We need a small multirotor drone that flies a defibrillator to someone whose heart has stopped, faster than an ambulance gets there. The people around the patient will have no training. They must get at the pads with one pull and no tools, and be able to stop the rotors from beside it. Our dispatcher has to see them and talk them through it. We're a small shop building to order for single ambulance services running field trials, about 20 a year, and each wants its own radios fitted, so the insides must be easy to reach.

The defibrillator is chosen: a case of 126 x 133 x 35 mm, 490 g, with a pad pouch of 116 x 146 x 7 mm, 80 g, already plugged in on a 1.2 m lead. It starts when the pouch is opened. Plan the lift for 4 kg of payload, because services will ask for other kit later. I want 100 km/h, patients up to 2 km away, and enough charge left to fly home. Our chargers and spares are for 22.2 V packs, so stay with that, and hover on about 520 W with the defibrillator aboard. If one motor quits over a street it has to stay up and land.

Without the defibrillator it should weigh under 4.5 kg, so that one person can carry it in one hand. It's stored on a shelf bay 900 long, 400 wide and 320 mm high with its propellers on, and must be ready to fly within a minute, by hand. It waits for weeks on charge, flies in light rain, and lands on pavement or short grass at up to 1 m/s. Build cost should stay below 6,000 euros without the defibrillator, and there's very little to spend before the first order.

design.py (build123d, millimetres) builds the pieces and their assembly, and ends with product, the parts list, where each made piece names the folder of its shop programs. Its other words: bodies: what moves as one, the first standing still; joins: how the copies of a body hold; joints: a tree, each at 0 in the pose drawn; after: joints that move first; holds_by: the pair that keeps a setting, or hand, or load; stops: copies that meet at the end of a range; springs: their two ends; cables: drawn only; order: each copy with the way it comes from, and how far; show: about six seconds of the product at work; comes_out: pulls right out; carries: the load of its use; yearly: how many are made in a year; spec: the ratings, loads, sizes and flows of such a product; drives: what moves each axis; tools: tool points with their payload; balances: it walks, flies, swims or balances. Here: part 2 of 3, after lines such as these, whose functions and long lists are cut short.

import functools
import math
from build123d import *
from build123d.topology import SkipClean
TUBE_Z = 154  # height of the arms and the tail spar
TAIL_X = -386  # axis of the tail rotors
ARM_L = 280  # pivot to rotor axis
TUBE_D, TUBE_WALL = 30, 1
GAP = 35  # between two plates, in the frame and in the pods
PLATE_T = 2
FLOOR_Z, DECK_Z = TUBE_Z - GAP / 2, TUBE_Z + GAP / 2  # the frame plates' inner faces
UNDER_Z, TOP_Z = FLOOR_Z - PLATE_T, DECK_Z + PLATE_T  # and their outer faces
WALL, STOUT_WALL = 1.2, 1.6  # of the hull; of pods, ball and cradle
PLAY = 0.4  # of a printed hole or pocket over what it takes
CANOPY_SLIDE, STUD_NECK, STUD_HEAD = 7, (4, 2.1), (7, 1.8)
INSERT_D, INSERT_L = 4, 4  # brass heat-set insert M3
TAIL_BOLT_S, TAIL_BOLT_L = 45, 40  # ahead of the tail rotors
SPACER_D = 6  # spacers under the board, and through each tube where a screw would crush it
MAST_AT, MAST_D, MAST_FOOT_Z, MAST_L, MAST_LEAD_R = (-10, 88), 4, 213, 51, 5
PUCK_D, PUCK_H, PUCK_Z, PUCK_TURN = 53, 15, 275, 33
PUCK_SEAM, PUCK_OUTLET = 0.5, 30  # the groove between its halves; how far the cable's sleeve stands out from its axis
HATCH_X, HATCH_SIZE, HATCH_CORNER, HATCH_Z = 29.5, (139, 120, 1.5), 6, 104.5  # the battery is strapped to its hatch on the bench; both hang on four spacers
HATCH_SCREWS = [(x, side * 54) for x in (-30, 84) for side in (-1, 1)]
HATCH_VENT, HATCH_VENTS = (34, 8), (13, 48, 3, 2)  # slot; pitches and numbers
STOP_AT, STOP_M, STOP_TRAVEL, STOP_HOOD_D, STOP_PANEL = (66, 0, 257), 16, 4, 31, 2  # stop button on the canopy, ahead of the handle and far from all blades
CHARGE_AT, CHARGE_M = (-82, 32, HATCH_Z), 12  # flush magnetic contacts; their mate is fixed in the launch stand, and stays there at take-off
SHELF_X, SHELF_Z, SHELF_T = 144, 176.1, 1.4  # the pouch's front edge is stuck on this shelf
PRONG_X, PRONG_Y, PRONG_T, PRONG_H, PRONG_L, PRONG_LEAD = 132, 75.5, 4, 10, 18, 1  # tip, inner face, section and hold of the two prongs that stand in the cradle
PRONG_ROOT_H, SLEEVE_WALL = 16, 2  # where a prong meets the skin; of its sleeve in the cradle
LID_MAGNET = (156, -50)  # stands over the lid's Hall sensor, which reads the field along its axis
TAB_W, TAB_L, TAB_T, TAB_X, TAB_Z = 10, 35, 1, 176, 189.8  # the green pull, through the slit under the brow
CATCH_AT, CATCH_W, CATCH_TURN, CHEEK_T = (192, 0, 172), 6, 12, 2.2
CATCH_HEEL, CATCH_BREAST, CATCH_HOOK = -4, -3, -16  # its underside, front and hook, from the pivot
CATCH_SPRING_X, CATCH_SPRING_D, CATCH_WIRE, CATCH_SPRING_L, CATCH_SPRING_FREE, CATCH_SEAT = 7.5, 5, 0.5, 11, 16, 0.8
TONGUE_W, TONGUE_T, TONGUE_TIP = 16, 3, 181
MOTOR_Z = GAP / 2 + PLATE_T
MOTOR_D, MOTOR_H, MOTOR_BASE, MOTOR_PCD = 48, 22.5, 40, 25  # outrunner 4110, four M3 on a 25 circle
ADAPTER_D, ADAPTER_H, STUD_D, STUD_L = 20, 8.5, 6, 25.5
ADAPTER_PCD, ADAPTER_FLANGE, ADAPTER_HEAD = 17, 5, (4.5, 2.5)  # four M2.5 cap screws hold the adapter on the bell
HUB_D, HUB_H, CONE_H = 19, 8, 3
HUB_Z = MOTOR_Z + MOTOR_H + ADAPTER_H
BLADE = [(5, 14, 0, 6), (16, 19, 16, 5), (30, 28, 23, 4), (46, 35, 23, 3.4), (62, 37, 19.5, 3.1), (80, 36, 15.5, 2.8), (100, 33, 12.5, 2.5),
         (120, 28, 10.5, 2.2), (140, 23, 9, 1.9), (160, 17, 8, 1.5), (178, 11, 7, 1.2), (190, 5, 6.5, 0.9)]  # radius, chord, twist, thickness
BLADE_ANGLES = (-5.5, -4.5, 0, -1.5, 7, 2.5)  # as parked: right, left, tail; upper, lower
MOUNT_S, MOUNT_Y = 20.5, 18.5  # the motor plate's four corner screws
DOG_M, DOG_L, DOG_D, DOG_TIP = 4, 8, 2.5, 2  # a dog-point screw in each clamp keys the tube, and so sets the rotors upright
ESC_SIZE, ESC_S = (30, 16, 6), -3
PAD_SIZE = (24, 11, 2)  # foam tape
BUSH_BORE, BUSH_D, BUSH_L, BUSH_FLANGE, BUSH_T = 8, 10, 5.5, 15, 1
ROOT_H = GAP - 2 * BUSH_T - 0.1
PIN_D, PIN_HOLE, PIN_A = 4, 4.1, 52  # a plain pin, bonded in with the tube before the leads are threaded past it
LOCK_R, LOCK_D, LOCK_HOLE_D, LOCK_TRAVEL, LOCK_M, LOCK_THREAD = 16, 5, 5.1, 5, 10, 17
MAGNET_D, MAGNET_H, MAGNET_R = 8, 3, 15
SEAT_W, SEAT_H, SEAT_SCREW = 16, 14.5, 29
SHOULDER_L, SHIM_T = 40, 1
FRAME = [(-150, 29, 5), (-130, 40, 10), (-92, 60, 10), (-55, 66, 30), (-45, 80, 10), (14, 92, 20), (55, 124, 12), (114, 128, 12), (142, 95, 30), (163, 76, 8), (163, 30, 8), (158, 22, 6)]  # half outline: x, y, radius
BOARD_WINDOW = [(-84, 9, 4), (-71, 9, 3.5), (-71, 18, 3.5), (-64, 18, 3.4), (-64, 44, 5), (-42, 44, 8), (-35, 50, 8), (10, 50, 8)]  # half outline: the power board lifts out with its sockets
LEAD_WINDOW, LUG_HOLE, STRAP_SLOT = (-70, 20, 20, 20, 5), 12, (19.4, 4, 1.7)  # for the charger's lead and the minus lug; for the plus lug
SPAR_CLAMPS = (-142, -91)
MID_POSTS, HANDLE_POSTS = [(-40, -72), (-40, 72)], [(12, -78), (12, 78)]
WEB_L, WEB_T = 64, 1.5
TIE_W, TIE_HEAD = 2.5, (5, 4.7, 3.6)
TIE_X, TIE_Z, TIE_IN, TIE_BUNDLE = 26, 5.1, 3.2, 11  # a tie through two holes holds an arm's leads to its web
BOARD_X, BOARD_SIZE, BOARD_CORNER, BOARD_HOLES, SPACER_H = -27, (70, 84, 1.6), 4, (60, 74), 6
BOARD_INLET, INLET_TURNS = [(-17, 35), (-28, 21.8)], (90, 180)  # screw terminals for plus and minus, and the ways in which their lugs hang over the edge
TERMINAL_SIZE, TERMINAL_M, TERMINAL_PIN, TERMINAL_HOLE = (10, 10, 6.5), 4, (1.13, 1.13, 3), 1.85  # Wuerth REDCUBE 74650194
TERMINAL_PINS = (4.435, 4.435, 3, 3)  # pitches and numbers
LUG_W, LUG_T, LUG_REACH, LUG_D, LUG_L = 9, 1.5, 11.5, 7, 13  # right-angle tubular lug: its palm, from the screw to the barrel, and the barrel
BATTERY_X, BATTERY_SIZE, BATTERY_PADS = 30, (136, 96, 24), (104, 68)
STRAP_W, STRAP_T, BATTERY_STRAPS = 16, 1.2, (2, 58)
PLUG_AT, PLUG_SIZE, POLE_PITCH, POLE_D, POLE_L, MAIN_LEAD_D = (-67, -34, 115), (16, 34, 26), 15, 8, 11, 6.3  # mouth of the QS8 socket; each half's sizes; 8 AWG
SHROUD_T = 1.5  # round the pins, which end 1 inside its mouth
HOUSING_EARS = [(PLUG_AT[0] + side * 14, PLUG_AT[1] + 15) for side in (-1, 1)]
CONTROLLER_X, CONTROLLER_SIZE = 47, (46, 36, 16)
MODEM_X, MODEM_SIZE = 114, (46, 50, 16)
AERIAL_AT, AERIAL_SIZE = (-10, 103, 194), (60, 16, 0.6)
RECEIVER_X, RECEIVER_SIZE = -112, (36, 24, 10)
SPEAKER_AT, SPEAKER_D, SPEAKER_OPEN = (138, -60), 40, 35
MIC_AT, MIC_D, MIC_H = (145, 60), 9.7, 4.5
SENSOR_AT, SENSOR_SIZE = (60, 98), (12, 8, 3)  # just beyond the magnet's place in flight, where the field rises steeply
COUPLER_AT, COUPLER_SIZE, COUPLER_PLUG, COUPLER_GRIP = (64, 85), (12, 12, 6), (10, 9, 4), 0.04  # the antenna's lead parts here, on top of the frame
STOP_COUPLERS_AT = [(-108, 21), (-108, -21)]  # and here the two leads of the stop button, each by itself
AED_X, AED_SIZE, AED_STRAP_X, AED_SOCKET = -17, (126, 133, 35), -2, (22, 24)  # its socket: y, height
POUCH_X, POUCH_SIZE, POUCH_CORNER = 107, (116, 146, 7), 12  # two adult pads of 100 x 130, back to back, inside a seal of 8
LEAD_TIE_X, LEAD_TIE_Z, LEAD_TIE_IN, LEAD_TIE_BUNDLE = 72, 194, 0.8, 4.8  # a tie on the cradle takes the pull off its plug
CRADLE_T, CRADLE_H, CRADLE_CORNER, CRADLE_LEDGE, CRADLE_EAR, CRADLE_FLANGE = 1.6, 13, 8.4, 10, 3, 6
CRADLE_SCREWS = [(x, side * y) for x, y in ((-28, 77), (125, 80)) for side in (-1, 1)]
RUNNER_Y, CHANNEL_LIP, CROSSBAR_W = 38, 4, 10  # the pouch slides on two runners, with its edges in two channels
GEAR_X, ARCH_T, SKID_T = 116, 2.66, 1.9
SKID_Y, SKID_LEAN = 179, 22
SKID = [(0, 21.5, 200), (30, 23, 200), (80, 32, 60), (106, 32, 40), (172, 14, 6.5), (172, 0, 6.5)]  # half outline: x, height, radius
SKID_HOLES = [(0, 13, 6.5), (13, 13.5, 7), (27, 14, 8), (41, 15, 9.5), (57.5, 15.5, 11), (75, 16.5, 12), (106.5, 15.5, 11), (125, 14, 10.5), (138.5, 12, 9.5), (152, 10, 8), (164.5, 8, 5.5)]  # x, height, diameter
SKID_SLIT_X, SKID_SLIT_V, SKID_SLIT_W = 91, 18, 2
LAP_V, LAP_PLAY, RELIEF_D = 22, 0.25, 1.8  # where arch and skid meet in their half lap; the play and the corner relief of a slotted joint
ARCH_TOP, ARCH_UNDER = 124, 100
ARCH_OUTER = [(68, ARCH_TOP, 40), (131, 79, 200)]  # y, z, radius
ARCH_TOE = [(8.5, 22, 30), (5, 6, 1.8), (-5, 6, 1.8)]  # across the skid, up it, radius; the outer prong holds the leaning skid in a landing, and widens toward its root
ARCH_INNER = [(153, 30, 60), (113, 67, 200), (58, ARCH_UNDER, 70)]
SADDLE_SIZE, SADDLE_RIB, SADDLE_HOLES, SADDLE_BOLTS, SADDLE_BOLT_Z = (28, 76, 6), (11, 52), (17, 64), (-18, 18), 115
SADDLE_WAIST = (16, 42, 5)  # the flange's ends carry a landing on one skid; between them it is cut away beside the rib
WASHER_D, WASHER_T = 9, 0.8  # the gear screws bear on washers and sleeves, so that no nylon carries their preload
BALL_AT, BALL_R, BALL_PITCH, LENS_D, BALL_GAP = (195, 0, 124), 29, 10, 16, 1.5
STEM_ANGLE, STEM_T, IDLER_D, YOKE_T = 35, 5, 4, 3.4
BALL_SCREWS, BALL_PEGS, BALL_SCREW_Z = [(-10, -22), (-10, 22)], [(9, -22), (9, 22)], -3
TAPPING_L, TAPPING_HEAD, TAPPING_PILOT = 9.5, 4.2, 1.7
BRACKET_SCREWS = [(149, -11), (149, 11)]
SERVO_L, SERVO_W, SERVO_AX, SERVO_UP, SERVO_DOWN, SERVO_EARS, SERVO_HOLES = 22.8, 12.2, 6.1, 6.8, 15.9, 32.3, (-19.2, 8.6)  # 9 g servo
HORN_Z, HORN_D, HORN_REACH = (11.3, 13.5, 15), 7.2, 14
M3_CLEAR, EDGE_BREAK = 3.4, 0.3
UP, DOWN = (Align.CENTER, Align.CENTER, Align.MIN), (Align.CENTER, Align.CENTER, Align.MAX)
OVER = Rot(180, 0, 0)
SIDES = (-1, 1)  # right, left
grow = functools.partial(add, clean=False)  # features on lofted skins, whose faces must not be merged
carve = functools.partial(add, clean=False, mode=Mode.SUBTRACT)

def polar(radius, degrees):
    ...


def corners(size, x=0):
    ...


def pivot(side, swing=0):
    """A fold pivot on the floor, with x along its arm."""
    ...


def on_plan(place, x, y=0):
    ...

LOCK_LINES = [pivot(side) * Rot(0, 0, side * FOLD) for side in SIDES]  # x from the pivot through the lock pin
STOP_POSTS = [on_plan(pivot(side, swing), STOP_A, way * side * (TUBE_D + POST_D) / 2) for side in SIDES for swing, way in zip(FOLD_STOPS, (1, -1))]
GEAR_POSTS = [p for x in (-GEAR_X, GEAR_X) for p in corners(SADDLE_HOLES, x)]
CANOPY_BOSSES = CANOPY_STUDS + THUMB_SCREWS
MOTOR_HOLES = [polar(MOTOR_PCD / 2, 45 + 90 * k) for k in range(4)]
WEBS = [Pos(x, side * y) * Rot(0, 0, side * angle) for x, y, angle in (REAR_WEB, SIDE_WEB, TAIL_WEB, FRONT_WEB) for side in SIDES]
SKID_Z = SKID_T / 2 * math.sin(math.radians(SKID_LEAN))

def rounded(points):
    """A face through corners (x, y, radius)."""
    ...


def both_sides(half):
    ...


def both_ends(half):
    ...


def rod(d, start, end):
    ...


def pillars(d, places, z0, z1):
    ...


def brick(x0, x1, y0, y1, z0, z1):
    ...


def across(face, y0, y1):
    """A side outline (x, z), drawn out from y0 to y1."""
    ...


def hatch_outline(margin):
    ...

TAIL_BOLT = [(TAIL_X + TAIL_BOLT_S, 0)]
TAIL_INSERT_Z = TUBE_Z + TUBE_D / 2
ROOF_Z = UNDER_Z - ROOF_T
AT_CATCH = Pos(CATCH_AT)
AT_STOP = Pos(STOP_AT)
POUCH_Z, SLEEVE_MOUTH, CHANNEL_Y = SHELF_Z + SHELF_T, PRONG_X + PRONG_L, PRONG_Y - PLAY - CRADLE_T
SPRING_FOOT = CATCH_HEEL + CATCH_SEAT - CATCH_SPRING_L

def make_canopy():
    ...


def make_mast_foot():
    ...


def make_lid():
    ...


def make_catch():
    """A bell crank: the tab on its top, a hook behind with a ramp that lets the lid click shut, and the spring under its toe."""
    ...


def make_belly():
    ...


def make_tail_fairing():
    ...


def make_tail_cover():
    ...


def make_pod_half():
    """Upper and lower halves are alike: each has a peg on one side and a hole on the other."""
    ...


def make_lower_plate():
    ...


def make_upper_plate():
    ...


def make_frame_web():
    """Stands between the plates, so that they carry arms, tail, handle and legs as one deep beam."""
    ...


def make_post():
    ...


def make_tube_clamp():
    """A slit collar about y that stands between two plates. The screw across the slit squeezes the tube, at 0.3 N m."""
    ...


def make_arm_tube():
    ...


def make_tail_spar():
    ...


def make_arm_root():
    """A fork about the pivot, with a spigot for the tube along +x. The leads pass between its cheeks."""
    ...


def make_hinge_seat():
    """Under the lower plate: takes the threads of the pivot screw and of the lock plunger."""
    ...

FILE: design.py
def make_motor_plate():
    a, b = MOUNT_S + 4, MOUNT_Y + 4
    with BuildPart() as plate:
        with BuildSketch():
            add(rounded(both_sides([(-16, 8, 3.5), (-a, 13, 3), (-a, b, 4), (a + 2, b, 4)])))
            Circle(4.5, mode=Mode.SUBTRACT)
            with Locations(*MOTOR_HOLES, *corners((2 * MOUNT_S, 2 * MOUNT_Y))):
                Circle(M3_CLEAR / 2, mode=Mode.SUBTRACT)
        extrude(amount=PLATE_T)
    return plate.part


def make_hatch():
    with BuildPart() as hatch:
        with BuildSketch():
            add(hatch_outline(0))
            with Locations(*HATCH_SCREWS):
                Circle(M3_CLEAR / 2, mode=Mode.SUBTRACT)
            with Locations((BATTERY_X, 0)), GridLocations(*HATCH_VENTS):
                SlotOverall(*HATCH_VENT, rotation=90, mode=Mode.SUBTRACT)  # air for the battery
            with Locations(*[(x, side * (BATTERY_SIZE[1] + STRAP_SLOT[1]) / 2) for x in BATTERY_STRAPS for side in SIDES]):
                RectangleRounded(*STRAP_SLOT, mode=Mode.SUBTRACT)
        extrude(amount=HATCH_SIZE[2])
    return hatch.part


def make_socket_housing():
    """Holds the battery socket under the lower plate. Its origin is the socket's mouth, and the plug comes from -y."""
    (w, h, length), top = PLUG_SIZE, UNDER_Z - PLUG_AT[2]
    ears = [(x - PLUG_AT[0], y - PLUG_AT[1]) for x, y in HOUSING_EARS]
    with BuildPart() as housing:
        add(brick(-w / 2 - 2, w / 2 + 2, PLAY, length + 2, -h / 2 - 2, top))
        fillet(housing.edges().filter_by(Axis.Y).group_by(Axis.Z)[0], w / 2)
        with BuildSketch(Plane.XY.offset(top)), Locations((0, ears[0][1])):
            SlotCenterToCenter(ears[1][0] - ears[0][0], 9)
        extrude(amount=-INSERT_L - 3.5)
        with BuildSketch(Plane.XZ):
            SlotOverall(h + PLAY, w + PLAY, rotation=90)
        extrude(amount=-length, mode=Mode.SUBTRACT)
        with BuildSketch(Plane.XZ):
            SlotCenterToCenter(POLE_PITCH, POLE_D + 2, rotation=90)  # for the leads
        extrude(amount=-length - 2, mode=Mode.SUBTRACT)
        add(pillars(INSERT_D, ears, top - INSERT_L - 2, top), mode=Mode.SUBTRACT)
    return housing.part


def make_cradle():
    t, length, width = CRADLE_T, AED_SIZE[0] + 1, AED_SIZE[1] + 1
    front, bed, roof, way = AED_X + length / 2, POUCH_Z - TOP_Z, POUCH_Z + POUCH_SIZE[2] + 0.6 - TOP_Z, SHELF_Z - TOP_Z
    (ear_x, _), hook_x, bar_x, tie_z = CRADLE_SCREWS[0], CATCH_AT[0] + CATCH_HOOK, SLEEVE_MOUTH - CROSSBAR_W - 1, LEAD_TIE_Z - TOP_Z
    (fin_x, fin_y, fin_z), (fin_l, fin_h, _) = AERIAL_AT, AERIAL_SIZE
    fin_foot, sleeve_y, rim = fin_z - TOP_Z - fin_h / 2, PRONG_Y + PRONG_T + PLAY, CHANNEL_Y + t
    with BuildPart() as cradle:
        add([brick(front - CRADLE_LEDGE, SLEEVE_MOUTH, CHANNEL_Y, rim, 0, roof + t), brick(front - CRADLE_LEDGE, front + t, RUNNER_Y, rim, 0, t)])  # channel for the pouch's edge
        add([brick(front, SHELF_X - 1, CHANNEL_Y - CHANNEL_LIP, rim, bed - t, bed), brick(front, SLEEVE_MOUTH, CHANNEL_Y - CHANNEL_LIP, rim, roof, roof + t)])
        add([brick(front, SHELF_X - 1, RUNNER_Y, RUNNER_Y + t, 0, bed), brick(bar_x, bar_x + CROSSBAR_W, 0, rim, 0, t)])  # runner and crossbar
        add(brick(PRONG_X - SLEEVE_WALL, SLEEVE_MOUTH, CHANNEL_Y, sleeve_y + SLEEVE_WALL, 0, way + PRONG_H + PLAY + SLEEVE_WALL))  # sleeve; its floor is the lid's stop
        add(brick(PRONG_X, SLEEVE_MOUTH, rim, sleeve_y, way - PLAY, way + PRONG_H + PLAY), mode=Mode.SUBTRACT)
        add(brick(CRADLE_SCREWS[3][0] - 5, PRONG_X, CHANNEL_Y, CRADLE_SCREWS[3][1] + 4, 0, CRADLE_EAR))
        add([brick(ear_x - 6, ear_x + 6, width / 2, fin_y, 0, t), *(brick(x, x + WALL, width / 2, fin_y, 0, fin_foot - PLAY) for x in (ear_x - 6, ear_x + 6 - WALL))])  # a channel out to the fin
        add([brick(ear_x - 6, ear_x + 6, fin_y, fin_y + 2 * STOUT_WALL, 0, fin_foot + fin_h), brick(fin_x - fin_l / 2, fin_x + fin_l / 2, fin_y, fin_y + STOUT_WALL, fin_foot, fin_foot + fin_h)])
        add(brick(ear_x - 6, ear_x + 6, width / 2, CRADLE_SCREWS[1][1] + 4, 0, CRADLE_EAR))
        add(brick(front - CRADLE_LEDGE, front + t, width / 2 - CRADLE_CORNER, rim, 0, roof + t))  # closes the channel, and ties it to the wall
        add(brick(AED_STRAP_X - STRAP_W / 2 - 5, AED_STRAP_X + STRAP_W / 2 + 5, width / 2 + t - PLAY, width / 2 + 2 * t + PLAY, 0, CRADLE_H))  # the wall goes round the strap
        add(brick(front - length - CRADLE_FLANGE, front - length, 0, width / 2 - CRADLE_CORNER, CRADLE_H - t, CRADLE_H))  # stiffens the rear wall
        mirror(about=Plane.XZ)
        with BuildSketch(), Locations((AED_X, 0)):
            RectangleRounded(length + 2 * t, width + 2 * t, CRADLE_CORNER + t)
        extrude(amount=CRADLE_H)
        with BuildSketch(Plane.XY.offset(t)), Locations((AED_X, 0)):
            RectangleRounded(length, width, CRADLE_CORNER)
        extrude(amount=CRADLE_H, mode=Mode.SUBTRACT)
        add([brick(bar_x, hook_x - 8, -TONGUE_W / 2, TONGUE_W / 2, 0, way - PLAY), brick(FRAME[-1][0] + 2, TONGUE_TIP, -TONGUE_W / 2, TONGUE_W / 2, t - TONGUE_T, t)])
        add(brick(hook_x - 7, hook_x + PLAY, -CATCH_W / 2 - 1, CATCH_W / 2 + 1, -TONGUE_T, t), mode=Mode.SUBTRACT)  # for the catch's hook
        add(brick(LEAD_TIE_X - 6, LEAD_TIE_X + 6, CHANNEL_Y, rim, roof, tie_z + 7))  # lug for the pad lead's tie
        with Locations((LEAD_TIE_X, CHANNEL_Y, tie_z)), Locations((0, 0, -2.9), (0, 0, 2.9)):
            Box(TIE_W + 2 * PLAY, 3 * t, 2.6, mode=Mode.SUBTRACT)
        add(brick(front - length - t, AED_X, -BOARD_WINDOW[0][1], BOARD_WINDOW[0][1], 0, CRADLE_H / 2), mode=Mode.SUBTRACT)  # for the receiver's lead
        add(brick(AED_X, front + t, -RUNNER_Y, RUNNER_Y, 0, CRADLE_H), mode=Mode.SUBTRACT)  # open over the flight controller
        with BuildSketch():
            with Locations((AED_X, 0)):
                RectangleRounded(AED_SIZE[0] - 2 * CRADLE_LEDGE, AED_SIZE[1] - 2 * CRADLE_LEDGE, CRADLE_CORNER)
            with Locations((AED_STRAP_X, 0)), GridLocations(1, width + t - 1, 1, 2):
                Rectangle(STRAP_W + 2, t + 1)
            with Locations(*CRADLE_SCREWS):
                Circle(M3_CLEAR / 2)
        extrude(amount=CRADLE_H, mode=Mode.SUBTRACT)
    return cradle.part


def make_power_board():
    with BuildPart() as board:
        with BuildSketch():
            RectangleRounded(*BOARD_SIZE[:2], BOARD_CORNER)
            with Locations(*corners(BOARD_HOLES)):
                Circle(1.6, mode=Mode.SUBTRACT)
            with Locations(*BOARD_INLET), GridLocations(*TERMINAL_PINS):
                Circle(TERMINAL_HOLE / 2, mode=Mode.SUBTRACT)
        extrude(amount=BOARD_SIZE[2])
    return board.part


# ---- Landing gear


def lap_slit(thickness, length):
    """One half of a half lap, from its floor along +y; the relief lets the floor be flat from side to side."""
    with BuildSketch() as slit:
        Rectangle(thickness + LAP_PLAY, length, align=(Align.CENTER, Align.MIN))
        with Locations((0, RELIEF_D / 2)):
            SlotCenterToCenter(thickness + LAP_PLAY, RELIEF_D)
    return slit.face()


def skid_outline():
    return rounded(both_ends(SKID))


def skid_slits():
    spare, lap = SlotOverall(20, SKID_SLIT_W, rotation=90).face(), lap_slit(ARCH_T, 12)
    return [slit.moved(Pos(end * x, v)) for end in (-1, 1) for slit, x, v in ((spare, SKID_SLIT_X, SKID_SLIT_V + 10), (lap, GEAR_X, LAP_V))]


def make_skid():
    slits = skid_slits()
    with BuildPart() as skid:
        with BuildSketch():
            add(skid_outline())
            for x, v, d in SKID_HOLES:
                with Locations(*{(x, v), (-x, v)}):
                    Circle(d / 2, mode=Mode.SUBTRACT)
            add(slits, mode=Mode.SUBTRACT)
        extrude(amount=SKID_T)
    return skid.part


FEET = [Pos(side * SKID_Y, SKID_Z) * Rot(0, 0, side * SKID_LEAN) for side in SIDES]


def arch_outline():
    toe = [(*on_plan(FEET[1], u, v), r) for u, v, r in ARCH_TOE]
    return rounded(both_ends(ARCH_OUTER + toe + ARCH_INNER))


def arch_slits():
    return [lap_slit(SKID_T, 20).moved(foot * Pos(0, LAP_V) * Rot(0, 0, 180)) for foot in FEET]


def make_arch():
    with BuildPart() as arch:
        with BuildSketch():
            add(arch_outline())
            add(arch_slits(), mode=Mode.SUBTRACT)
            with Locations(*[(y, SADDLE_BOLT_Z) for y in SADDLE_BOLTS]):
                Circle(M3_CLEAR / 2, mode=Mode.SUBTRACT)
        extrude(amount=ARCH_T)
    return arch.part


def make_saddle():
    """Its flange's top is z = 0; the arch stands in its groove."""
    with BuildPart() as saddle:
        with BuildSketch():
            RectangleRounded(*SADDLE_SIZE[:2], 3)
            with Locations(*corners(SADDLE_HOLES)):
                Circle((SPACER_D + PLAY) / 2, mode=Mode.SUBTRACT)
            with GridLocations(SADDLE_SIZE[0], 1, 2, 1):
                RectangleRounded(*SADDLE_WAIST, mode=Mode.SUBTRACT)
        extrude(amount=-SADDLE_SIZE[2])
        Box(*SADDLE_RIB, ROOF_Z - SADDLE_BOLT_Z + 6, align=DOWN)
        fillet(saddle.edges().filter_by(Axis.X).group_by(Axis.Z)[0], 5)
        with Locations((0, 0, ARCH_TOP - ROOF_Z)):
            Box(ARCH_T + PLAY, 60, 30, align=DOWN, mode=Mode.SUBTRACT)
        with Locations(*[(0, y, SADDLE_BOLT_Z - ROOF_Z) for y in SADDLE_BOLTS]):
            Cylinder(M3_CLEAR / 2, 20, rotation=(0, 90, 0), mode=Mode.SUBTRACT)
    return saddle.part


# ---- Camera and antenna. The ball's origin is its centre; it looks along +x and tilts about y.

SERVO_PLACE = Rot(0, STEM_ANGLE, 0) * Pos(0, STEM_T / 2, 0) * Rot(-90, 0, 0)
HORN_PLACE = Pos(0, STEM_T / 2, 0) * Rot(-90, 0, 0)
IDLER_Y = STEM_T / 2 - SERVO_DOWN - 0.5  # inner face of the bracket's idler arm


def ball_half(way):
    """way: 1 for the upper half, -1 for the lower. They close round the lens, the servo's horn and the idler pin."""
    y0, y1, y2 = (STEM_T / 2 + z for z in HORN_Z)
    with BuildPart() as half:
        Sphere(BALL_R, rotation=(90, 0, 0))
        add(Solid.make_sphere(BALL_R - STOUT_WALL, Plane.ZX) & brick(-30, 22, IDLER_Y - YOKE_T - 0.5, y0 + 0.5, -30, 30), mode=Mode.SUBTRACT)
        add(rod(LENS_D, (24, 0, 0), (BALL_R + 0.3, 0, 0)))  # lens ring
        add([rod(10 + PLAY, (20, 0, 0), (31, 0, 0)), rod(12.5, (BALL_R - 0.7, 0, 0), (31, 0, 0))], mode=Mode.SUBTRACT)
        add([rod(HORN_D + PLAY, (0, 0, 0), (0, y2 + 0.2, 0)), brick(-HORN_REACH - PLAY, 0, y1 - 0.2, y2 + 0.2, -2.15, 2.15), rod(IDLER_D + PLAY, (0, 0, 0), (0, IDLER_Y - 9.5, 0))], mode=Mode.SUBTRACT)
        add(across(rounded([(0, 0, 0), (*polar(80, 119), 0), (*polar(80, 241), 0)]), -5.5, 5.5), mode=Mode.SUBTRACT)  # slot for the stem and the leads
        split(bisect_by=Plane.XY, keep=Keep.TOP if way > 0 else Keep.BOTTOM)
        with BuildSketch(Plane.XY):
            Circle(BALL_R + 1)
            Circle(BALL_R - 0.5, mode=Mode.SUBTRACT)
            with Locations((BALL_R, 0)):
                Rectangle(8, LENS_D + 1, mode=Mode.SUBTRACT)
        extrude(amount=0.3 * way, mode=Mode.SUBTRACT)  # the seam
        if way > 0:
            add(pillars(2 + PLAY, BALL_PEGS, -1, 3.5) + pillars(TAPPING_PILOT, BALL_SCREWS, -1, BALL_SCREW_Z + TAPPING_L + 1), mode=Mode.SUBTRACT)
        else:
            add(pillars(2.6, BALL_SCREWS, -BALL_R, 1) + pillars(5, BALL_SCREWS, -BALL_R, BALL_SCREW_Z), mode=Mode.SUBTRACT)
            add(pillars(2, BALL_PEGS, -1, 3))
    return half.part


def make_ball_top():
    return ball_half(1)


def make_ball_bottom():
    return ball_half(-1)


def make_camera_bracket():
    # A foot on the lower plate, and a stem into the ball that carries the servo and the idler pin
    foot_z, toe_x = FLOOR_Z - BALL_AT[2], BRACKET_SCREWS[0][0] - BALL_AT[0]
    w, far = SERVO_W / 2 + 0.25, SERVO_AX - SERVO_L - 0.25
    low, ears = -SERVO_DOWN - 0.5, [(x, 0) for x in SERVO_HOLES]
    yoke = [brick(far - 5.5, SERVO_AX + 5.5, -w - 2.2, w + YOKE_T, -STEM_T, 0), brick(-36, far - 1, -5, 5, -STEM_T, 0), *pillars(5, ears, 2 - TAPPING_L, -1),
            brick(-5, 5, w, w + YOKE_T, low - YOKE_T, -1), brick(-5, 5, -4, w + YOKE_T, low - YOKE_T, low), rod(IDLER_D, (0, 0, low - 1), (0, 0, low - 8.5))]
    seat = [brick(far, SERVO_AX + 0.25, -w, w, -TAPPING_L, 1), *pillars(TAPPING_PILOT, ears, -TAPPING_L, 1)]
    with BuildPart() as bracket:
        add([piece.moved(SERVO_PLACE) for piece in yoke])
        add([piece.moved(SERVO_PLACE) for piece in seat], mode=Mode.SUBTRACT)
        with BuildSketch(Plane.XY.offset(foot_z)):
            with Locations((toe_x + 1, 0)):
                RectangleRounded(14, 32, 4)
            with Locations(*[(toe_x, y) for _, y in BRACKET_SCREWS]):
                Circle(M3_CLEAR / 2, mode=Mode.SUBTRACT)
        extrude(amount=3)
        add(across(rounded([(toe_x - 4, foot_z, 0), (-27, foot_z, 0), (-27, foot_z + 11, 2), (toe_x + 6, foot_z + 11, 4)]), -STEM_T / 2, STEM_T / 2))
    return bracket.part


def make_mast():
    with BuildPart() as mast:
        Cylinder(MAST_D / 2, MAST_L, align=UP)
    return mast.part


PUCK_SEAT_Z = PUCK_Z - PUCK_H / 2 + 0.5

def make_mast_head():
    with BuildPart() as head:
        Cylinder(9, 1.5, align=DOWN)
        Cylinder(MAST_D / 2 + 1.5, 13, align=DOWN)
        chamfer(head.edges().group_by(Axis.Z)[0], 0.3)
        with Locations((0, 0, MAST_FOOT_Z + MAST_L - PUCK_SEAT_Z)):
            Cylinder((MAST_D + PLAY) / 2, 20, align=DOWN, mode=Mode.SUBTRACT)
    return head.part


def make_pull_tab():
    with BuildPart() as tab:
        with BuildSketch():
            add(rounded(both_sides([(0, TAB_W / 2, 1), (TAB_L, TAB_W / 2, 4)])))
        extrude(amount=TAB_T)
    return tab.part


# ---- Bought units


def make_motor_base():
    with BuildPart() as base:
        with BuildSketch():
            Circle(MOTOR_BASE / 2)
            with PolarLocations(MOTOR_BASE / 2, 4):
                Circle(6.5, mode=Mode.SUBTRACT)
            with Locations(*MOTOR_HOLES):
                Circle(1.5, mode=Mode.SUBTRACT)
        extrude(amount=4.2)
        Cylinder(7, 18, align=UP)  # bearing tube
        Cylinder(3.5, 18, align=UP, mode=Mode.SUBTRACT)
        with Locations((0, 0, 2), (0, 0, 16)):
            Cylinder(4.5, 4, mode=Mode.SUBTRACT)
    return base.part


def make_motor_bearing():
    with BuildPart() as bearing:  # 684: 4 x 9 x 4, shielded
        Cylinder(4.5, 4, align=UP)
        Cylinder(2.02, 4, align=UP, mode=Mode.SUBTRACT)
    return bearing.part


def make_motor_stator():
    with BuildPart() as stator:
        with BuildSketch(Plane.XY.offset(6.5)):
            Circle(20.5)
            Circle(7, mode=Mode.SUBTRACT)
            with PolarLocations(16, 12, 15):
                Rectangle(10, 1.6, mode=Mode.SUBTRACT)
        extrude(amount=10)
        with BuildSketch(Plane.XY.offset(4.7)), PolarLocations(15, 12):
            RectangleRounded(8, 4.6, 1.5)  # twelve coils
        extrude(amount=13.7)
    return stator.part


def make_motor_bell():
    with BuildPart() as bell:
        with BuildSketch(Plane.XY.offset(4.6)):
            Circle(MOTOR_D / 2)
            Circle(20.8, mode=Mode.SUBTRACT)
            with PolarLocations(21.4, 14):
                Rectangle(2, 1.6, mode=Mode.SUBTRACT)  # between fourteen magnets
        extrude(amount=14.4)
        with BuildSketch(Plane.XY.offset(19)):
            Circle(MOTOR_D / 2)
            with PolarLocations(22, 6, 10):
                SlotOverall(21, 11, mode=Mode.SUBTRACT)  # air between six spokes
        extrude(amount=MOTOR_H - 19)
        with Locations((0, 0, MOTOR_H)):
            Cylinder(ADAPTER_D / 2, ADAPTER_H, align=UP)
        with Locations((0, 0, MOTOR_H + ADAPTER_FLANGE)), PolarLocations(ADAPTER_PCD / 2, 4, 45):
            Cylinder(ADAPTER_HEAD[0] / 2 + 0.5, ADAPTER_H, align=UP, mode=Mode.SUBTRACT)
            Cylinder(ADAPTER_HEAD[0] / 2, ADAPTER_HEAD[1], align=UP)  # the screws' heads
        with BuildSketch(Plane.XY.offset(MOTOR_H + ADAPTER_FLANGE + ADAPTER_HEAD[1])), PolarLocations(ADAPTER_PCD / 2, 4, 45):
            RegularPolygon(1, 6, major_radius=False)
        extrude(amount=-1.3, mode=Mode.SUBTRACT)
        with Locations((0, 0, MOTOR_H + ADAPTER_H)):
            Cylinder(STUD_D / 2, STUD_L, align=UP)
        chamfer(bell.edges().group_by(Axis.Z)[-1], 0.6)
        Cylinder(2, 20, align=UP)
    return bell.part


def make_prop_washer():
    with BuildPart() as washer:
        Cylinder(9, CONE_H, align=UP)
        chamfer(washer.edges().group_by(Axis.Z)[-1], 1.8)
        Cylinder(STUD_D / 2 + 0.1, CONE_H, align=UP, mode=Mode.SUBTRACT)
    return washer.part


def propeller(hand):
    """hand: 1 turns anticlockwise seen from above, -1 clockwise."""
    sections = []
    for radius, chord, twist, thick in BLADE:
        place = Pos(radius, 0, 0) * Rot(hand * twist, 0, 0) * Pos(0, hand * (chord - BLADE[0][1]) * 0.06, 0)
        foil = [(0.5, 0), (0.5, 0.55), (0.15, 0.8), (-0.25, 0.5), (-0.5, 0.15), (-0.5, 0)]  # chord and thickness, as fractions
        faces = [[(place * Pos(0, hand * chord * u, thick * v * way)).position for u, v in foil] for way in (1, -0.6)]
        sections.append(Wire([Edge.make_bezier(*face) for face in faces]))
    blade = Solid.make_loft(sections)
    with SkipClean(), BuildPart() as prop:
        grow(rod(HUB_D, (0, 0, -HUB_H / 2), (0, 0, HUB_H / 2)))
        grow([blade, blade.moved(Rot(0, 0, 180))])
        carve(rod(STUD_D + 0.06, (0, 0, -HUB_H), (0, 0, HUB_H)))
    return prop.part


def make_upper_propeller():
    return propeller(-1)


def make_lower_propeller():
    return propeller(1)


def case(size, radius, edge=0.6):
    """A plain cased unit that stands on z = 0."""
    with BuildPart() as unit:
        with BuildSketch():
            RectangleRounded(*size[:2], radius)
        extrude(amount=size[2])
        if edge:
            chamfer(unit.edges().group_by(Axis.Z)[-1], edge)
    return unit.part


def socketed(size, sockets):
    """A cased unit with sockets (x, y, length, width) in its walls."""
    with BuildPart() as unit:
        add(case(size, 3))
        for x, y, length, width in sockets:
            with Locations((x, y, size[2] / 2)):
                Box(length, width, 4, mode=Mode.SUBTRACT)
    return unit.part


def make_defibrillator():
    with BuildPart() as aed:
        add(case(AED_SIZE, 12, 4))
        with Locations((46, 0, AED_SIZE[2]), (46, 34, AED_SIZE[2])):
            Box(18, 22, 1.2, mode=Mode.SUBTRACT)  # status window and loudspeaker
        with Locations((AED_SIZE[0] / 2, *AED_SOCKET)):
            Box(4, 16, 8, mode=Mode.SUBTRACT)  # socket for the pads
    return aed.part


def make_antenna():
    with BuildPart() as puck:
        with BuildSketch(Plane.XZ):
            Ellipse(PUCK_D / 2, PUCK_H / 2)
            with Locations((0, PUCK_SEAT_Z - PUCK_Z)):
                Rectangle(PUCK_D, PUCK_H, align=(Align.MIN, Align.MIN), mode=Mode.INTERSECT)
            with Locations((PUCK_D / 2, 0)):
                Rectangle(2 * PUCK_SEAM, PUCK_SEAM, mode=Mode.SUBTRACT)
        revolve(axis=Axis.Z, revolution_arc=360)
        add(rod(5, (0, -18, -2.5), (0, -PUCK_OUTLET, -2.5)))  # sleeve of the cable
    return puck.part


def make_antenna_socket():
    """The plug comes from -x, and goes in by half its length."""
    with BuildPart() as socket:
        add(case(COUPLER_SIZE, 1))
        with Locations((-COUPLER_SIZE[0] / 2, 0, (COUPLER_SIZE[2] - COUPLER_PLUG[2]) / 2)):
            add(case((COUPLER_PLUG[0], COUPLER_PLUG[1] - COUPLER_GRIP, COUPLER_PLUG[2]), 0.5, 0), mode=Mode.SUBTRACT)
    return socket.part


def make_camera():
    with BuildPart() as camera:
        add(brick(17.5, 22, -7, 7, -7, 7))
        add(rod(10, (21, 0, 0), (BALL_R - 0.3, 0, 0)))
    return camera.part


def make_servo_case():
    middle = SERVO_AX - SERVO_L / 2
    with BuildPart() as servo:
        with Locations((middle, 0, SERVO_UP)):
            Box(SERVO_L, SERVO_W, SERVO_UP + SERVO_DOWN, align=DOWN)
        with BuildSketch():
            with Locations((middle, 0)):
                RectangleRounded(SERVO_EARS, SERVO_W, 1)
            with Locations(*[(x, 0) for x in SERVO_HOLES]):
                Circle(1.15, mode=Mode.SUBTRACT)
        extrude(amount=2.5)
        with Locations((0, 0, SERVO_UP)):
            Cylinder(5.8, 4, align=UP)
        with Locations((0, 0, SERVO_UP + 4)):
            Cylinder(2.45, 2, align=DOWN, mode=Mode.SUBTRACT)
    return servo.part


def make_servo_horn():
    low, arm, top = HORN_Z
    with BuildPart() as horn:
        add([rod(4.8, (0, 0, SERVO_UP + 2), (0, 0, top)), rod(HORN_D, (0, 0, low), (0, 0, top))])
        with BuildSketch(Plane.XY.offset(arm)), Locations((-HORN_REACH / 2, 0)):
            SlotOverall(HORN_REACH, 4)
        extrude(amount=top - arm)
    return horn.part


def make_speaker():
    with BuildPart() as speaker:
        with BuildSketch(Plane.XZ):
            Polygon((0, 1), (6, 2), (17.4, 0.7), (17.4, 0), (SPEAKER_D / 2, 0), (SPEAKER_D / 2, 1.2), (16.5, 3.5), (8.5, 3.5), (8.5, 5.5), (0, 5.5), align=None)
        revolve(axis=Axis.Z)
    return speaker.part


def make_receiver():
    with BuildPart() as receiver:
        add(socketed(RECEIVER_SIZE, [(18, 0, 6, 16)]))
        add([rod(1.2, (2, side * 5, RECEIVER_SIZE[2] - 2), (2, side * 28, RECEIVER_SIZE[2] + 17)) for side in SIDES])  # wire aerials
    return receiver.part


def make_stop_body():
    with BuildPart() as body:  # the panel's face is z = 0
        Cylinder(10, 5, align=UP)
        fillet(body.edges().group_by(Axis.Z)[-1], 1.2)
        Cylinder(STOP_M / 2, 9.5, align=DOWN)
        with Locations((0, 0, 5)):
            Cylinder(6.7, 2 * STOP_TRAVEL + 2, mode=Mode.SUBTRACT)
    return body.part


def make_stop_nut():
    with BuildPart() as ring_nut:
        with BuildSketch(Plane.XY.offset(-STOP_PANEL)):
            Circle(10)
            Circle(STOP_M / 2, mode=Mode.SUBTRACT)
            with PolarLocations(10, 12):
                Circle(1, mode=Mode.SUBTRACT)
        extrude(amount=-4)
    return ring_nut.part


def make_stop_contacts():
    with BuildPart() as contacts:  # they clip on behind the nut
        with BuildSketch(Plane.XY.offset(-9.5)):
            RectangleRounded(20, 20, 2)
        extrude(amount=-6)
        with Locations((0, 0, -15.5)), GridLocations(8.8, 0, 2, 1):
            Box(8.5, 17.8, 12.5, align=DOWN)
        with Locations((0, 0, -28)), GridLocations(8.8, 13.3, 2, 2):
            Box(2.8, 0.5, 6, align=DOWN)  # solder tabs
    return contacts.part


def make_stop_head():
    with BuildPart() as head:
        with Locations((0, 0, 13)):
            Cylinder(15, 14, align=UP)
        fillet(head.edges().group_by(Axis.Z)[-1], 7)
        fillet(head.edges().group_by(Axis.Z)[0], 1.5)
        with Locations((0, 0, 4.2)):
            Cylinder(6.55, 10, align=UP)
    return head.part


def make_charge_socket():
    with BuildPart() as socket:  # the panel's face is z = 0; nothing enters it
        Cylinder(6.9, 2, align=UP)
        Cylinder(CHARGE_M / 2, 14, align=DOWN)
        with BuildSketch(Plane.XY.offset(2)):
            Circle(3.5)
            Circle(2, mode=Mode.SUBTRACT)  # between the middle contact and the ring
        extrude(amount=-0.3, mode=Mode.SUBTRACT)
        with Locations((-3, 0, -14), (3, 0, -14)):
            Box(0.5, 2.5, 5, align=DOWN)  # solder tabs
    return socket.part


def poles(start, end):
    return [rod(POLE_D, (0, start, z), (0, end, z)) for z in (-POLE_PITCH / 2, POLE_PITCH / 2)]


def make_battery_socket():
    """The male half of the QS8 pair, on the airframe: its pins are dead when the plug is out. Its mouth is y = 0."""
    w, h, length = PLUG_SIZE
    with BuildPart() as socket:
        with BuildSketch(Plane.XZ):
            SlotOverall(h, w, rotation=90)
        extrude(amount=-length)
        with BuildSketch(Plane.XZ):
            SlotOverall(h - 2 * SHROUD_T, w - 2 * SHROUD_T, rotation=90)
        extrude(amount=-POLE_L - 1, mode=Mode.SUBTRACT)
        add(poles(1, POLE_L + 1))
    return socket.part


def make_battery_plug():
    """The female half, on the battery's leads: its live contacts lie sunk in the bores of an insulating nose."""
    w, h, length = PLUG_SIZE
    with BuildPart() as plug:
        with BuildSketch(Plane.XZ):
            SlotOverall(h, w, rotation=90)
        extrude(amount=length)
        with BuildSketch(Plane.XZ):
            SlotOverall(h - 2 * SHROUD_T - 0.2, w - 2 * SHROUD_T - 0.2, rotation=90)
        extrude(amount=-POLE_L - 0.5)
        chamfer(plug.edges().group_by(Axis.Y)[-1], 0.5)
        add(poles(0, POLE_L + 1), mode=Mode.SUBTRACT)
    return plug.part


def make_board_terminal():
    with BuildPart() as terminal:
        Box(*TERMINAL_SIZE, align=UP)
        with GridLocations(*TERMINAL_PINS):
            Box(*TERMINAL_PIN, align=DOWN)
        with Locations((0, 0, TERMINAL_SIZE[2])):
            Cylinder(TERMINAL_M / 2, TERMINAL_SIZE[2] - 1, align=DOWN, mode=Mode.SUBTRACT)
    return terminal.part


def make_battery_lug():
    """Its palm lies on z = 0, and its barrel hangs down at +x."""
    with BuildPart() as lug:
        with BuildSketch():
            SlotCenterPoint((LUG_REACH / 2, 0), (0, 0), LUG_W)
            Circle(TERMINAL_M / 2 + 0.15, mode=Mode.SUBTRACT)
        extrude(amount=LUG_T)
        with Locations((LUG_REACH, 0, LUG_T)):
            Cylinder(LUG_D / 2, LUG_L, align=DOWN)
    return lug.part


def strap(width, height, radius):
    """A hook-and-loop strap round a bundle of that section, whose underside is z = 0."""
    with BuildPart() as band:
        with BuildSketch(Plane.YZ), Locations((0, height / 2)):
            RectangleRounded(width + 2 * STRAP_T, height + 2 * STRAP_T, radius + STRAP_T)
            RectangleRounded(width, height, radius, mode=Mode.SUBTRACT)
        extrude(amount=STRAP_W / 2, both=True)
    return band.part


def ring(outside, inside, height):
    with BuildPart() as piece:
        Cylinder(outside / 2, height, align=UP)
        if inside:
            Cylinder(inside / 2, height, align=UP, mode=Mode.SUBTRACT)
    return piece.part


def make_bush():
    with BuildPart() as bush:
        Cylinder(BUSH_D / 2, BUSH_L - BUSH_T, align=DOWN)
        chamfer(bush.edges().group_by(Axis.Z)[0], 0.5)
        Cylinder(BUSH_FLANGE / 2, BUSH_T, align=UP)
        Cylinder(BUSH_BORE / 2 + 0.02, 3 * BUSH_L, mode=Mode.SUBTRACT)
        chamfer(bush.edges().filter_by(GeomType.CIRCLE).sort_by(SortBy.RADIUS)[:2], EDGE_BREAK)
    return bush.part


def make_pivot_screw():
    with BuildPart() as screw:
        Cylinder(BUSH_BORE / 2 - 0.01, SHOULDER_L, align=UP)
        chamfer(screw.edges().group_by(Axis.Z)[0], EDGE_BREAK)
        Cylinder(3, 11, align=DOWN)
        with Locations((0, 0, SHOULDER_L)):
            Cylinder(6.5, 5.5, align=UP)
        chamfer(screw.edges().group_by(Axis.Z)[-1] + screw.edges().group_by(Axis.Z)[0], 0.5)
        with BuildSketch(Plane.XY.offset(SHOULDER_L + 5.5)):
            RegularPolygon(2, 6, major_radius=False)
        extrude(amount=-3.3, mode=Mode.SUBTRACT)
    return screw.part


def make_lock_body():
    with BuildPart() as body:
        Cylinder(LOCK_M / 2, LOCK_THREAD, align=DOWN)
        chamfer(body.edges().group_by(Axis.Z)[0], 0.6)
        with BuildSketch():
            RegularPolygon(6.5, 6, major_radius=False)
        extrude(amount=6)
        Cylinder(LOCK_D / 2 + 0.03, 4 * LOCK_THREAD, mode=Mode.SUBTRACT)
    return body.part


def make_lock_pin():
    tip = -LOCK_THREAD - LOCK_TRAVEL
    with BuildPart() as pin:
        with BuildSketch(Plane.XZ):
            add(rounded([(0, tip, 0), (LOCK_D / 2, tip, 0.5), (LOCK_D / 2, 6.3, 0), (6.5, 6.3, 0), (6.5, 14, 5), (10.5, 18, 3), (10.5, 26.3, 5), (0, 26.3, 0)]))
        revolve(axis=Axis.Z)
    return pin.part


def button_screw(length, d=3):
    r, head, crown, high, key, deep = d / 2, 0.95 * d, 0.43 * d, 0.55 * d, {3: 2, 4: 2.5}[d], 0.36 * d
    with BuildPart() as screw:  # ISO 7380
        with BuildSketch(Plane.XZ):
            with BuildLine():
                Polyline((crown, high), (0, high), (0, -length), (r - 0.35, -length), (r, 0.35 - length), (r, 0), (head, 0), (head, 0.25))
                RadiusArc((head, 0.25), (crown, high), -d)
            make_face()
        revolve(axis=Axis.Z)
        with BuildSketch(Plane.XY.offset(high)):
            RegularPolygon(key / 2, 6, major_radius=False)
        extrude(amount=-deep, mode=Mode.SUBTRACT)
    return screw.part


def make_tail_screw():
    with BuildPart() as screw:  # ISO 4762, M3
        Cylinder(1.5, TAIL_BOLT_L, align=DOWN)
        Cylinder(2.75, 3, align=UP)
        chamfer(screw.edges().group_by(Axis.Z)[-1] + screw.edges().group_by(Axis.Z)[0], 0.3)
        with BuildSketch(Plane.XY.offset(3)):
            RegularPolygon(1.25, 6, major_radius=False)
        extrude(amount=-1.5, mode=Mode.SUBTRACT)
    return screw.part


def make_insert():
    with BuildPart() as insert:
        Cylinder(INSERT_D / 2, INSERT_L, align=DOWN)
        Cylinder(1.5, INSERT_L, align=DOWN, mode=Mode.SUBTRACT)
    return insert.part


def make_catch_bolt():
    with BuildPart() as bolt:  # ISO 4017, M3
        Cylinder(1.5, 16, align=DOWN)
        chamfer(bolt.edges().group_by(Axis.Z)[0], 0.35)
        with BuildSketch():
            RegularPolygon(2.75, 6, major_radius=False)
        extrude(amount=2)
    return bolt.part


def make_root_pin():
    with BuildPart() as pin:  # ISO 2338
        Cylinder(PIN_D / 2, TUBE_D, align=UP)
        chamfer(pin.edges().filter_by(GeomType.CIRCLE), 0.4)
    return pin.part


def make_dog_screw():
    with BuildPart() as screw:  # ISO 4028
        Cylinder(DOG_M / 2, DOG_L - DOG_TIP, align=DOWN)
        chamfer(screw.edges().filter_by(GeomType.CIRCLE), 0.4)
        Cylinder(DOG_D / 2, DOG_L, align=DOWN)
        with BuildSketch():
            RegularPolygon(1, 6, major_radius=False)
        extrude(amount=-2.5, mode=Mode.SUBTRACT)
    return screw.part


def make_canopy_stud():
    with BuildPart() as stud:  # DIN 923, M3; its shoulder seats on z = 0
        Cylinder(1.5, 4.5, align=DOWN)
        Cylinder(STUD_NECK[0] / 2, STUD_NECK[1], align=UP)
        with Locations((0, 0, STUD_NECK[1])):
            Cylinder(STUD_HEAD[0] / 2, STUD_HEAD[1], align=UP)
        chamfer(stud.edges().group_by(Axis.Z)[-1] + stud.edges().group_by(Axis.Z)[0], 0.35)
        with Locations((0, 0, STUD_NECK[1] + STUD_HEAD[1])):
            Box(STUD_HEAD[0], 0.8, 1.8, mode=Mode.SUBTRACT)
    return stud.part


def make_thumb_screw():
    with BuildPart() as screw:  # DIN 464, M3
        Cylinder(1.5, 6, align=DOWN)
        Cylinder(3, 5, align=UP)
        with Locations((0, 0, 5)):
            Cylinder(6, 2.5, align=UP)
        chamfer(screw.edges().group_by(Axis.Z)[-1] + screw.edges().group_by(Axis.Z)[0], 0.35)
    return screw.part


def make_catch_spring():
    return ring(CATCH_SPRING_D, CATCH_SPRING_D - 2 * CATCH_WIRE, CATCH_SPRING_L)


def cable_tie(bundle):
    """Drawn closed round a bundle that runs along y, with its tail cut off."""
    r = bundle / 2
    with BuildPart() as tie:
        with BuildSketch(Plane.XZ):
            Circle(r + 1)
            Rectangle(r + 1, r + 1, align=(Align.MAX, Align.MAX))
            Circle(r, mode=Mode.SUBTRACT)
            Rectangle(r, r, align=(Align.MAX, Align.MAX), mode=Mode.SUBTRACT)
        extrude(amount=TIE_W / 2, both=True)
        with Locations((-r - 0.5, 0, -r)):
            Box(*TIE_HEAD, align=DOWN)
    return tie.part


def make_tapping_screw():
    with BuildPart() as screw:
        with BuildSketch(Plane.XZ):
            Polygon((0, -TAPPING_L), (0.2, -TAPPING_L), (1.1, 1.7 - TAPPING_L), (1.1, 0), (TAPPING_HEAD / 2, 0), (TAPPING_HEAD / 2, 1), (1.4, 1.8), (0, 1.8), align=None)
        revolve(axis=Axis.Z)
        with Locations((0, 0, 1.8)):
            Box(2, 0.5, 2, mode=Mode.SUBTRACT)
            Box(0.5, 2, 2, mode=Mode.SUBTRACT)
    return screw.part


def nut(d, flats, height, collar=0):
    with BuildPart() as piece:
        with BuildSketch():
            RegularPolygon(flats / 2, 6, major_radius=False)
        extrude(amount=height)
        if collar:
            Cylinder(flats / 2 - 0.2, height + collar, align=UP)
        Cylinder(d / 2, height + collar, align=UP, mode=Mode.SUBTRACT)
    return piece.part


# ---- Where the copies stand

ARMS = [pivot(side) * Pos(ARM_L, 0, TUBE_Z) * Rot(0, 0, 180) for side in SIDES]
PODS = ARMS + [Pos(TAIL_X, 0, TUBE_Z)]
DRIVES = [pod * turn for pod in PODS for turn in (Pos(), OVER)]  # right, left, tail; upper, then lower
MOTORS = [drive * Pos(0, 0, MOTOR_Z) for drive in DRIVES]
PROPS = [Pos((drive * Pos(0, 0, HUB_Z + HUB_H / 2)).position) * Rot(0, 0, angle) for drive, angle in zip(DRIVES, BLADE_ANGLES)]
ROOTS = [pivot(side) * Pos(0, 0, TUBE_Z) for side in SIDES]
CLAMPS = [place * Rot(0, 0, 90) for place in [pod * Pos(MOUNT_S, 0, 0) for pod in PODS] + [Pos(x, 0, TUBE_Z) for x in SPAR_CLAMPS]]
FRAME_POSTS = STOP_POSTS + MID_POSTS + GEAR_POSTS + HANDLE_POSTS
SEAT_Z = UNDER_Z - SEAT_H
LOCKS = [line * Pos(LOCK_R, 0, SEAT_Z) * OVER for line in LOCK_LINES]
BALL = Pos(BALL_AT) * Rot(0, BALL_PITCH, 0)
SERVO = Pos(BALL_AT) * SERVO_PLACE
PAD_T = PAD_SIZE[2]
HATCH_UNDER, BATTERY_Z = HATCH_Z - HATCH_SIZE[2], HATCH_Z + PAD_T
AED_Z = TOP_Z + CRADLE_T
PUCK = Pos(*MAST_AT, PUCK_Z) * Rot(0, 0, PUCK_TURN + 90)
ALONG_X = Rot(0, 90, 0)
CATCH_ENDS = [AT_CATCH * Rot(-90 * side, 0, 0) * Pos(0, 0, CATCH_W / 2 + 0.5 + CHEEK_T) for side in SIDES]
CHARGER = Pos(CHARGE_AT) * OVER
BOARD_Z = FLOOR_Z + SPACER_H
TERMINALS = [Pos(BOARD_X + x, y, BOARD_Z + BOARD_SIZE[2]) * Rot(0, 0, turn) for (x, y), turn in zip(BOARD_INLET, INLET_TURNS)]
LUGS = [terminal * Pos(0, 0, TERMINAL_SIZE[2]) for terminal in TERMINALS]
COUPLER = Pos(*COUPLER_AT, TOP_Z)
STOP_COUPLERS = [Pos(*p, TOP_Z) for p in STOP_COUPLERS_AT]
PINCHES = [clamp * Pos(MOUNT_Y, 0, z) for clamp, z in zip(CLAMPS, 3 * [MOTOR_Z] + 2 * [GAP / 2])]
WEB_FACES = [web * Pos(0, WEB_T / 2, TUBE_Z) * Plane.XZ.location for web in WEBS]
LOCK_SENSORS = [lock * Pos(0, -side * 9, 0.5) for lock, side in zip(LOCKS, SIDES)]
AERIALS = [Pos(AERIAL_AT[0], side * AERIAL_AT[1], AERIAL_AT[2]) * Rot(90 * side, 0, 0) for side in SIDES]
LOOM_TIES = [web * Pos(TIE_X, -side * TIE_IN, TUBE_Z) * Rot(0, 0, 90 * side) for web, side in zip(WEBS[2:4], SIDES)]
# Foam tape under the equipment: flight controller (4), modem (2), receiver, battery (4).
FRAME_PADS = [Pos(*p, FLOOR_Z) for p in corners((PAD_SIZE[0] + 1, 22), CONTROLLER_X) + [(MODEM_X, -15), (MODEM_X, 15)]] + [Pos(RECEIVER_X, 0, TOP_Z)]
FRAME_PADS += [Pos(*p, HATCH_Z) * Rot(0, 0, 90) for p in corners(BATTERY_PADS, BATTERY_X)]


def on_top(places, z):
    return [Pos(x, y, z) for x, y in places]


def beneath(places, z):
    return [Pos(x, y, z) * OVER for x, y in places]


ARCH_BOLTS = [Pos(x, y, SADDLE_BOLT_Z) * ALONG_X for x in (-GEAR_X, GEAR_X) for y in SADDLE_BOLTS]
BOARD_SCREWS = corners(BOARD_HOLES, BOARD_X)
POSTS = [pod * Pos(-MOUNT_S, side * MOUNT_Y, -GAP / 2) for pod in PODS for side in SIDES] + on_top(FRAME_POSTS, FLOOR_Z)
INSERTS = beneath(CANOPY_BOSSES, TOP_Z) + beneath(TAIL_BOLT, TAIL_INSERT_Z) + on_top(HOUSING_EARS, UNDER_Z)
MAGNETS = [root * Pos(-MAGNET_R, 0, ROOT_H / 2 - MAGNET_H - 0.1) for root in ROOTS] + on_top([LID_MAGNET], POUCH_Z - MAGNET_H - 0.1)
LOCK_NUTS = [bolt * OVER * Pos(0, 0, SADDLE_RIB[0] / 2) for bolt in ARCH_BOLTS] + on_top(BOARD_SCREWS, BOARD_Z + BOARD_SIZE[2])
LOCK_NUTS += on_top(BRACKET_SCREWS, FLOOR_Z + 3) + CATCH_ENDS[:1] + beneath(CRADLE_SCREWS, DECK_Z)
SADDLE_UNDER = ROOF_Z - SADDLE_SIZE[2]

if __name__ == "__main__":
    frame_post, tube_clamp, motor_plate, pod_half = make_post(), make_tube_clamp(), make_motor_plate(), make_pod_half()
    arm_tube, arm_root, hinge_seat, arch, skid, saddle = make_arm_tube(), make_arm_root(), make_hinge_seat(), make_arch(), make_skid(), make_saddle()
    motor_base, motor_bearing, motor_stator, motor_bell = make_motor_base(), make_motor_bearing(), make_motor_stator(), make_motor_bell()
    upper_prop, lower_prop, prop_washer, prop_nut = make_upper_propeller(), make_lower_propeller(), make_prop_washer(), nut(STUD_D, 10, 5.2, 1.8)
    bush, pivot_screw, shim, lock_body, lock_pin = make_bush(), make_pivot_screw(), ring(14, 8.1, SHIM_T), make_lock_body(), make_lock_pin()
    esc, pad, sensor, magnet, insert = case(ESC_SIZE, 2), case(PAD_SIZE, 1, 0), case(SENSOR_SIZE, 1), ring(MAGNET_D, 0, MAGNET_H), make_insert()
    spacer, stay, root_pin, lock_nut, tapping_screw = ring(SPACER_D, 3, SPACER_H), ring(SPACER_D, 3, TUBE_D), make_root_pin(), nut(3, 5.5, 2.4, 1.6), make_tapping_screw()
    frame_web, loom_tie, dog_screw, canopy_stud, thumb_screw = make_frame_web(), cable_tie(TIE_BUNDLE), make_dog_screw(), make_canopy_stud(), make_thumb_screw()
    battery_strap, aerial, lock_sensor = strap(BATTERY_SIZE[1], BATTERY_Z + BATTERY_SIZE[2] - HATCH_UNDER, 0.1), case(AERIAL_SIZE, 1, 0), case((7, 5, 5), 0.5, 0)
    gear_sleeve, gear_washer = ring(SPACER_D, 3.2, UNDER_Z - SADDLE_UNDER), ring(WASHER_D, 3.2, WASHER_T)
    board_terminal, battery_lug, terminal_screw = make_board_terminal(), make_battery_lug(), button_screw(6, TERMINAL_M)
    m3 = {length: button_screw(length) for length in (6, 8, 10, 16, 25)}
    stop_socket, stop_plug = make_antenna_socket(), case(COUPLER_PLUG, 0.5, 0)
    assembly = Compound(children=[
        Location() * make_canopy(),  # Canopy-1
        Location() * make_belly(),  # Belly-1
        Location() * make_tail_fairing(),  # Tail fairing-1
        Location() * make_tail_cover(),  # Tail cover-1
        Location() * make_lid(),  # Lid-1
        AT_CATCH * make_catch(),  # Catch-1
        AT_CATCH * Pos(CATCH_SPRING_X, 0, SPRING_FOOT) * make_catch_spring(),  # Catch spring-1
        Pos(TAB_X, 0, TAB_Z) * make_pull_tab(),  # Pull tab-1
        Pos(0, 0, HATCH_UNDER) * make_hatch(),  # Battery hatch-1
        Pos(0, 0, UNDER_Z) * make_lower_plate(),  # Lower plate-1
        Pos(0, 0, DECK_Z) * make_upper_plate(),  # Upper plate-1
        *[place * frame_web for place in WEB_FACES],  # Frame web
        Pos(PLUG_AT) * make_socket_housing(),  # Socket housing-1
        Pos(0, 0, TOP_Z) * make_cradle(),  # Cradle-1
        PODS[2] * make_tail_spar(),  # Tail spar-1
        *[arm * arm_tube for arm in ARMS],  # Arm tube
        *[root * arm_root for root in ROOTS],  # Arm root
        *[line * Pos(0, 0, UNDER_Z) * hinge_seat for line in LOCK_LINES],  # Hinge seat
        *[drive * pod_half for drive in DRIVES[:4]],  # Pod half
        *[drive * Pos(0, 0, GAP / 2) * motor_plate for drive in DRIVES],  # Motor plate
        *[clamp * tube_clamp for clamp in CLAMPS],  # Tube clamp
        *[place * frame_post for place in POSTS],  # Post
        *[Pos(x - ARCH_T / 2, 0, 0) * Plane.YZ.location * arch for x in (-GEAR_X, GEAR_X)],  # Leg arch
        *[Pos(0, side * SKID_Y, SKID_Z) * Rot(90 + side * SKID_LEAN, 0, 0) * Pos(0, 0, -SKID_T / 2) * skid for side in SIDES],  # Skid
        *[Pos(x, 0, ROOF_Z) * saddle for x in (-GEAR_X, GEAR_X)],  # Gear saddle
        Pos(BALL_AT) * make_camera_bracket(),  # Camera bracket-1
        BALL * make_ball_top(),  # Ball top-1
        BALL * make_ball_bottom(),  # Ball bottom-1
        Location() * make_mast_foot(),  # Mast foot-1
        Pos(*MAST_AT, MAST_FOOT_Z) * make_mast(),  # Mast-1
        Pos(*MAST_AT, PUCK_SEAT_Z) * make_mast_head(),  # Mast head-1
        Pos(BOARD_X, 0, BOARD_Z) * make_power_board(),  # Power board-1
        *[place * board_terminal for place in TERMINALS],  # Board terminal
        *[place * battery_lug for place in LUGS],  # Battery lug
        *[place * Pos(0, 0, LUG_T) * terminal_screw for place in LUGS],  # Terminal screw
        *[motor * motor_base for motor in MOTORS],  # Motor base
        *[motor * motor_stator for motor in MOTORS],  # Motor stator
        *[motor * Pos(0, 0, z) * motor_bearing for motor in MOTORS for z in (0, 14)],  # Motor bearing
        *[motor * motor_bell for motor in MOTORS],  # Motor bell
        *[place * upper_prop for place in PROPS[::2]],  # Upper propeller
        *[place * lower_prop for place in PROPS[1::2]],  # Lower propeller
        *[drive * Pos(0, 0, HUB_Z + HUB_H) * prop_washer for drive in DRIVES],  # Propeller washer
        *[drive * Pos(0, 0, HUB_Z + HUB_H + CONE_H) * prop_nut for drive in DRIVES],  # Propeller nut
        *[drive * Pos(ESC_S, 0, GAP / 2 - PAD_T) * OVER * esc for drive in DRIVES],  # Speed controller
        *[place * pad for place in [drive * Pos(ESC_S, 0, GAP / 2) * OVER for drive in DRIVES] + FRAME_PADS],  # Foam tape
        Pos(CONTROLLER_X, 0, FLOOR_Z + PAD_T) * socketed(CONTROLLER_SIZE, [(-23, 0, 6, 28), (23, 0, 6, 28), (0, -18, 30, 6), (0, 18, 30, 6)]),  # Flight controller-1
        Pos(MODEM_X, 0, FLOOR_Z + PAD_T) * socketed(MODEM_SIZE, [(-23, 0, 6, 36), (23, 0, 6, 40), *[(GEAR_X - MODEM_X, side * 25, 4, 6) for side in SIDES]]),  # Modem-1
        *[place * aerial for place in AERIALS],  # Modem aerial
        Pos(RECEIVER_X, 0, TOP_Z + PAD_T) * make_receiver(),  # Receiver-1
        Pos(BATTERY_X, 0, BATTERY_Z) * case(BATTERY_SIZE, 4, 1.5),  # Battery-1
        Pos(PLUG_AT) * make_battery_socket(),  # Battery socket-1
        Pos(PLUG_AT) * make_battery_plug(),  # Battery plug-1
        CHARGER * make_charge_socket(),  # Charge socket-1
        CHARGER * Pos(0, 0, -2) * OVER * nut(CHARGE_M, 14, 2.5),  # Charge nut-1
        *[place * loom_tie for place in LOOM_TIES],  # Loom tie
        *[Pos(x, 0, HATCH_UNDER) * battery_strap for x in BATTERY_STRAPS],  # Battery strap
        Pos(AED_X, 0, AED_Z) * make_defibrillator(),  # Defibrillator-1

        Pos(AED_STRAP_X, 0, DECK_Z) * strap(AED_SIZE[1], AED_Z + AED_SIZE[2] - DECK_Z, 0.1),  # Defibrillator strap-1
        Pos(POUCH_X, 0, POUCH_Z) * case(POUCH_SIZE, POUCH_CORNER, 2.5),  # Pad pouch-1
        Pos(LEAD_TIE_X, CHANNEL_Y + CRADLE_T / 2 - LEAD_TIE_IN, LEAD_TIE_Z) * Rot(0, 0, 90) * cable_tie(LEAD_TIE_BUNDLE),  # Lead tie-1
        Pos(*SPEAKER_AT, FLOOR_Z) * make_speaker(),  # Loudspeaker-1
        Pos(*MIC_AT, FLOOR_Z) * ring(MIC_D, 0, MIC_H),  # Microphone-1
        AT_STOP * make_stop_body(),  # Stop body-1
        AT_STOP * make_stop_head(),  # Stop head-1
        AT_STOP * make_stop_nut(),  # Stop nut-1
        AT_STOP * make_stop_contacts(),  # Stop contacts-1
        Pos(*LID_MAGNET, DECK_Z) * OVER * sensor,  # Lid sensor-1
        *[Pos(SENSOR_AT[0], side * SENSOR_AT[1], TOP_Z) * sensor for side in SIDES],  # Fold sensor
        PUCK * make_antenna(),  # Antenna-1
        COUPLER * make_antenna_socket(),  # Antenna socket-1
        COUPLER * Pos(-COUPLER_SIZE[0] / 2, 0, (COUPLER_SIZE[2] - COUPLER_PLUG[2]) / 2) * case(COUPLER_PLUG, 0.5, 0),  # Antenna plug-1
        *[place * stop_socket for place in STOP_COUPLERS],  # Stop socket
        *[place * Pos(-COUPLER_SIZE[0] / 2, 0, (COUPLER_SIZE[2] - COUPLER_PLUG[2]) / 2) * stop_plug for place in STOP_COUPLERS],  # Stop plug
        BALL * make_camera(),  # Camera-1
        SERVO * make_servo_case(),  # Servo case-1
        BALL * HORN_PLACE * make_servo_horn(),  # Servo horn-1
        *[root * turn * Pos(0, 0, ROOT_H / 2) * bush for root in ROOTS for turn in (Pos(), OVER)],  # Bush
        *[pivot(side) * Pos(0, 0, UNDER_Z) * pivot_screw for side in SIDES],  # Pivot screw
        *[pivot(side) * Pos(0, 0, TOP_Z) * shim for side in SIDES],  # Shim
        *[lock * lock_body for lock in LOCKS],  # Lock body
        *[lock * lock_pin for lock in LOCKS],  # Lock pin
        *[place * lock_sensor for place in LOCK_SENSORS],  # Lock sensor
        *[root * Pos(PIN_A, 0, -TUBE_D / 2) * root_pin for root in ROOTS],  # Root pin
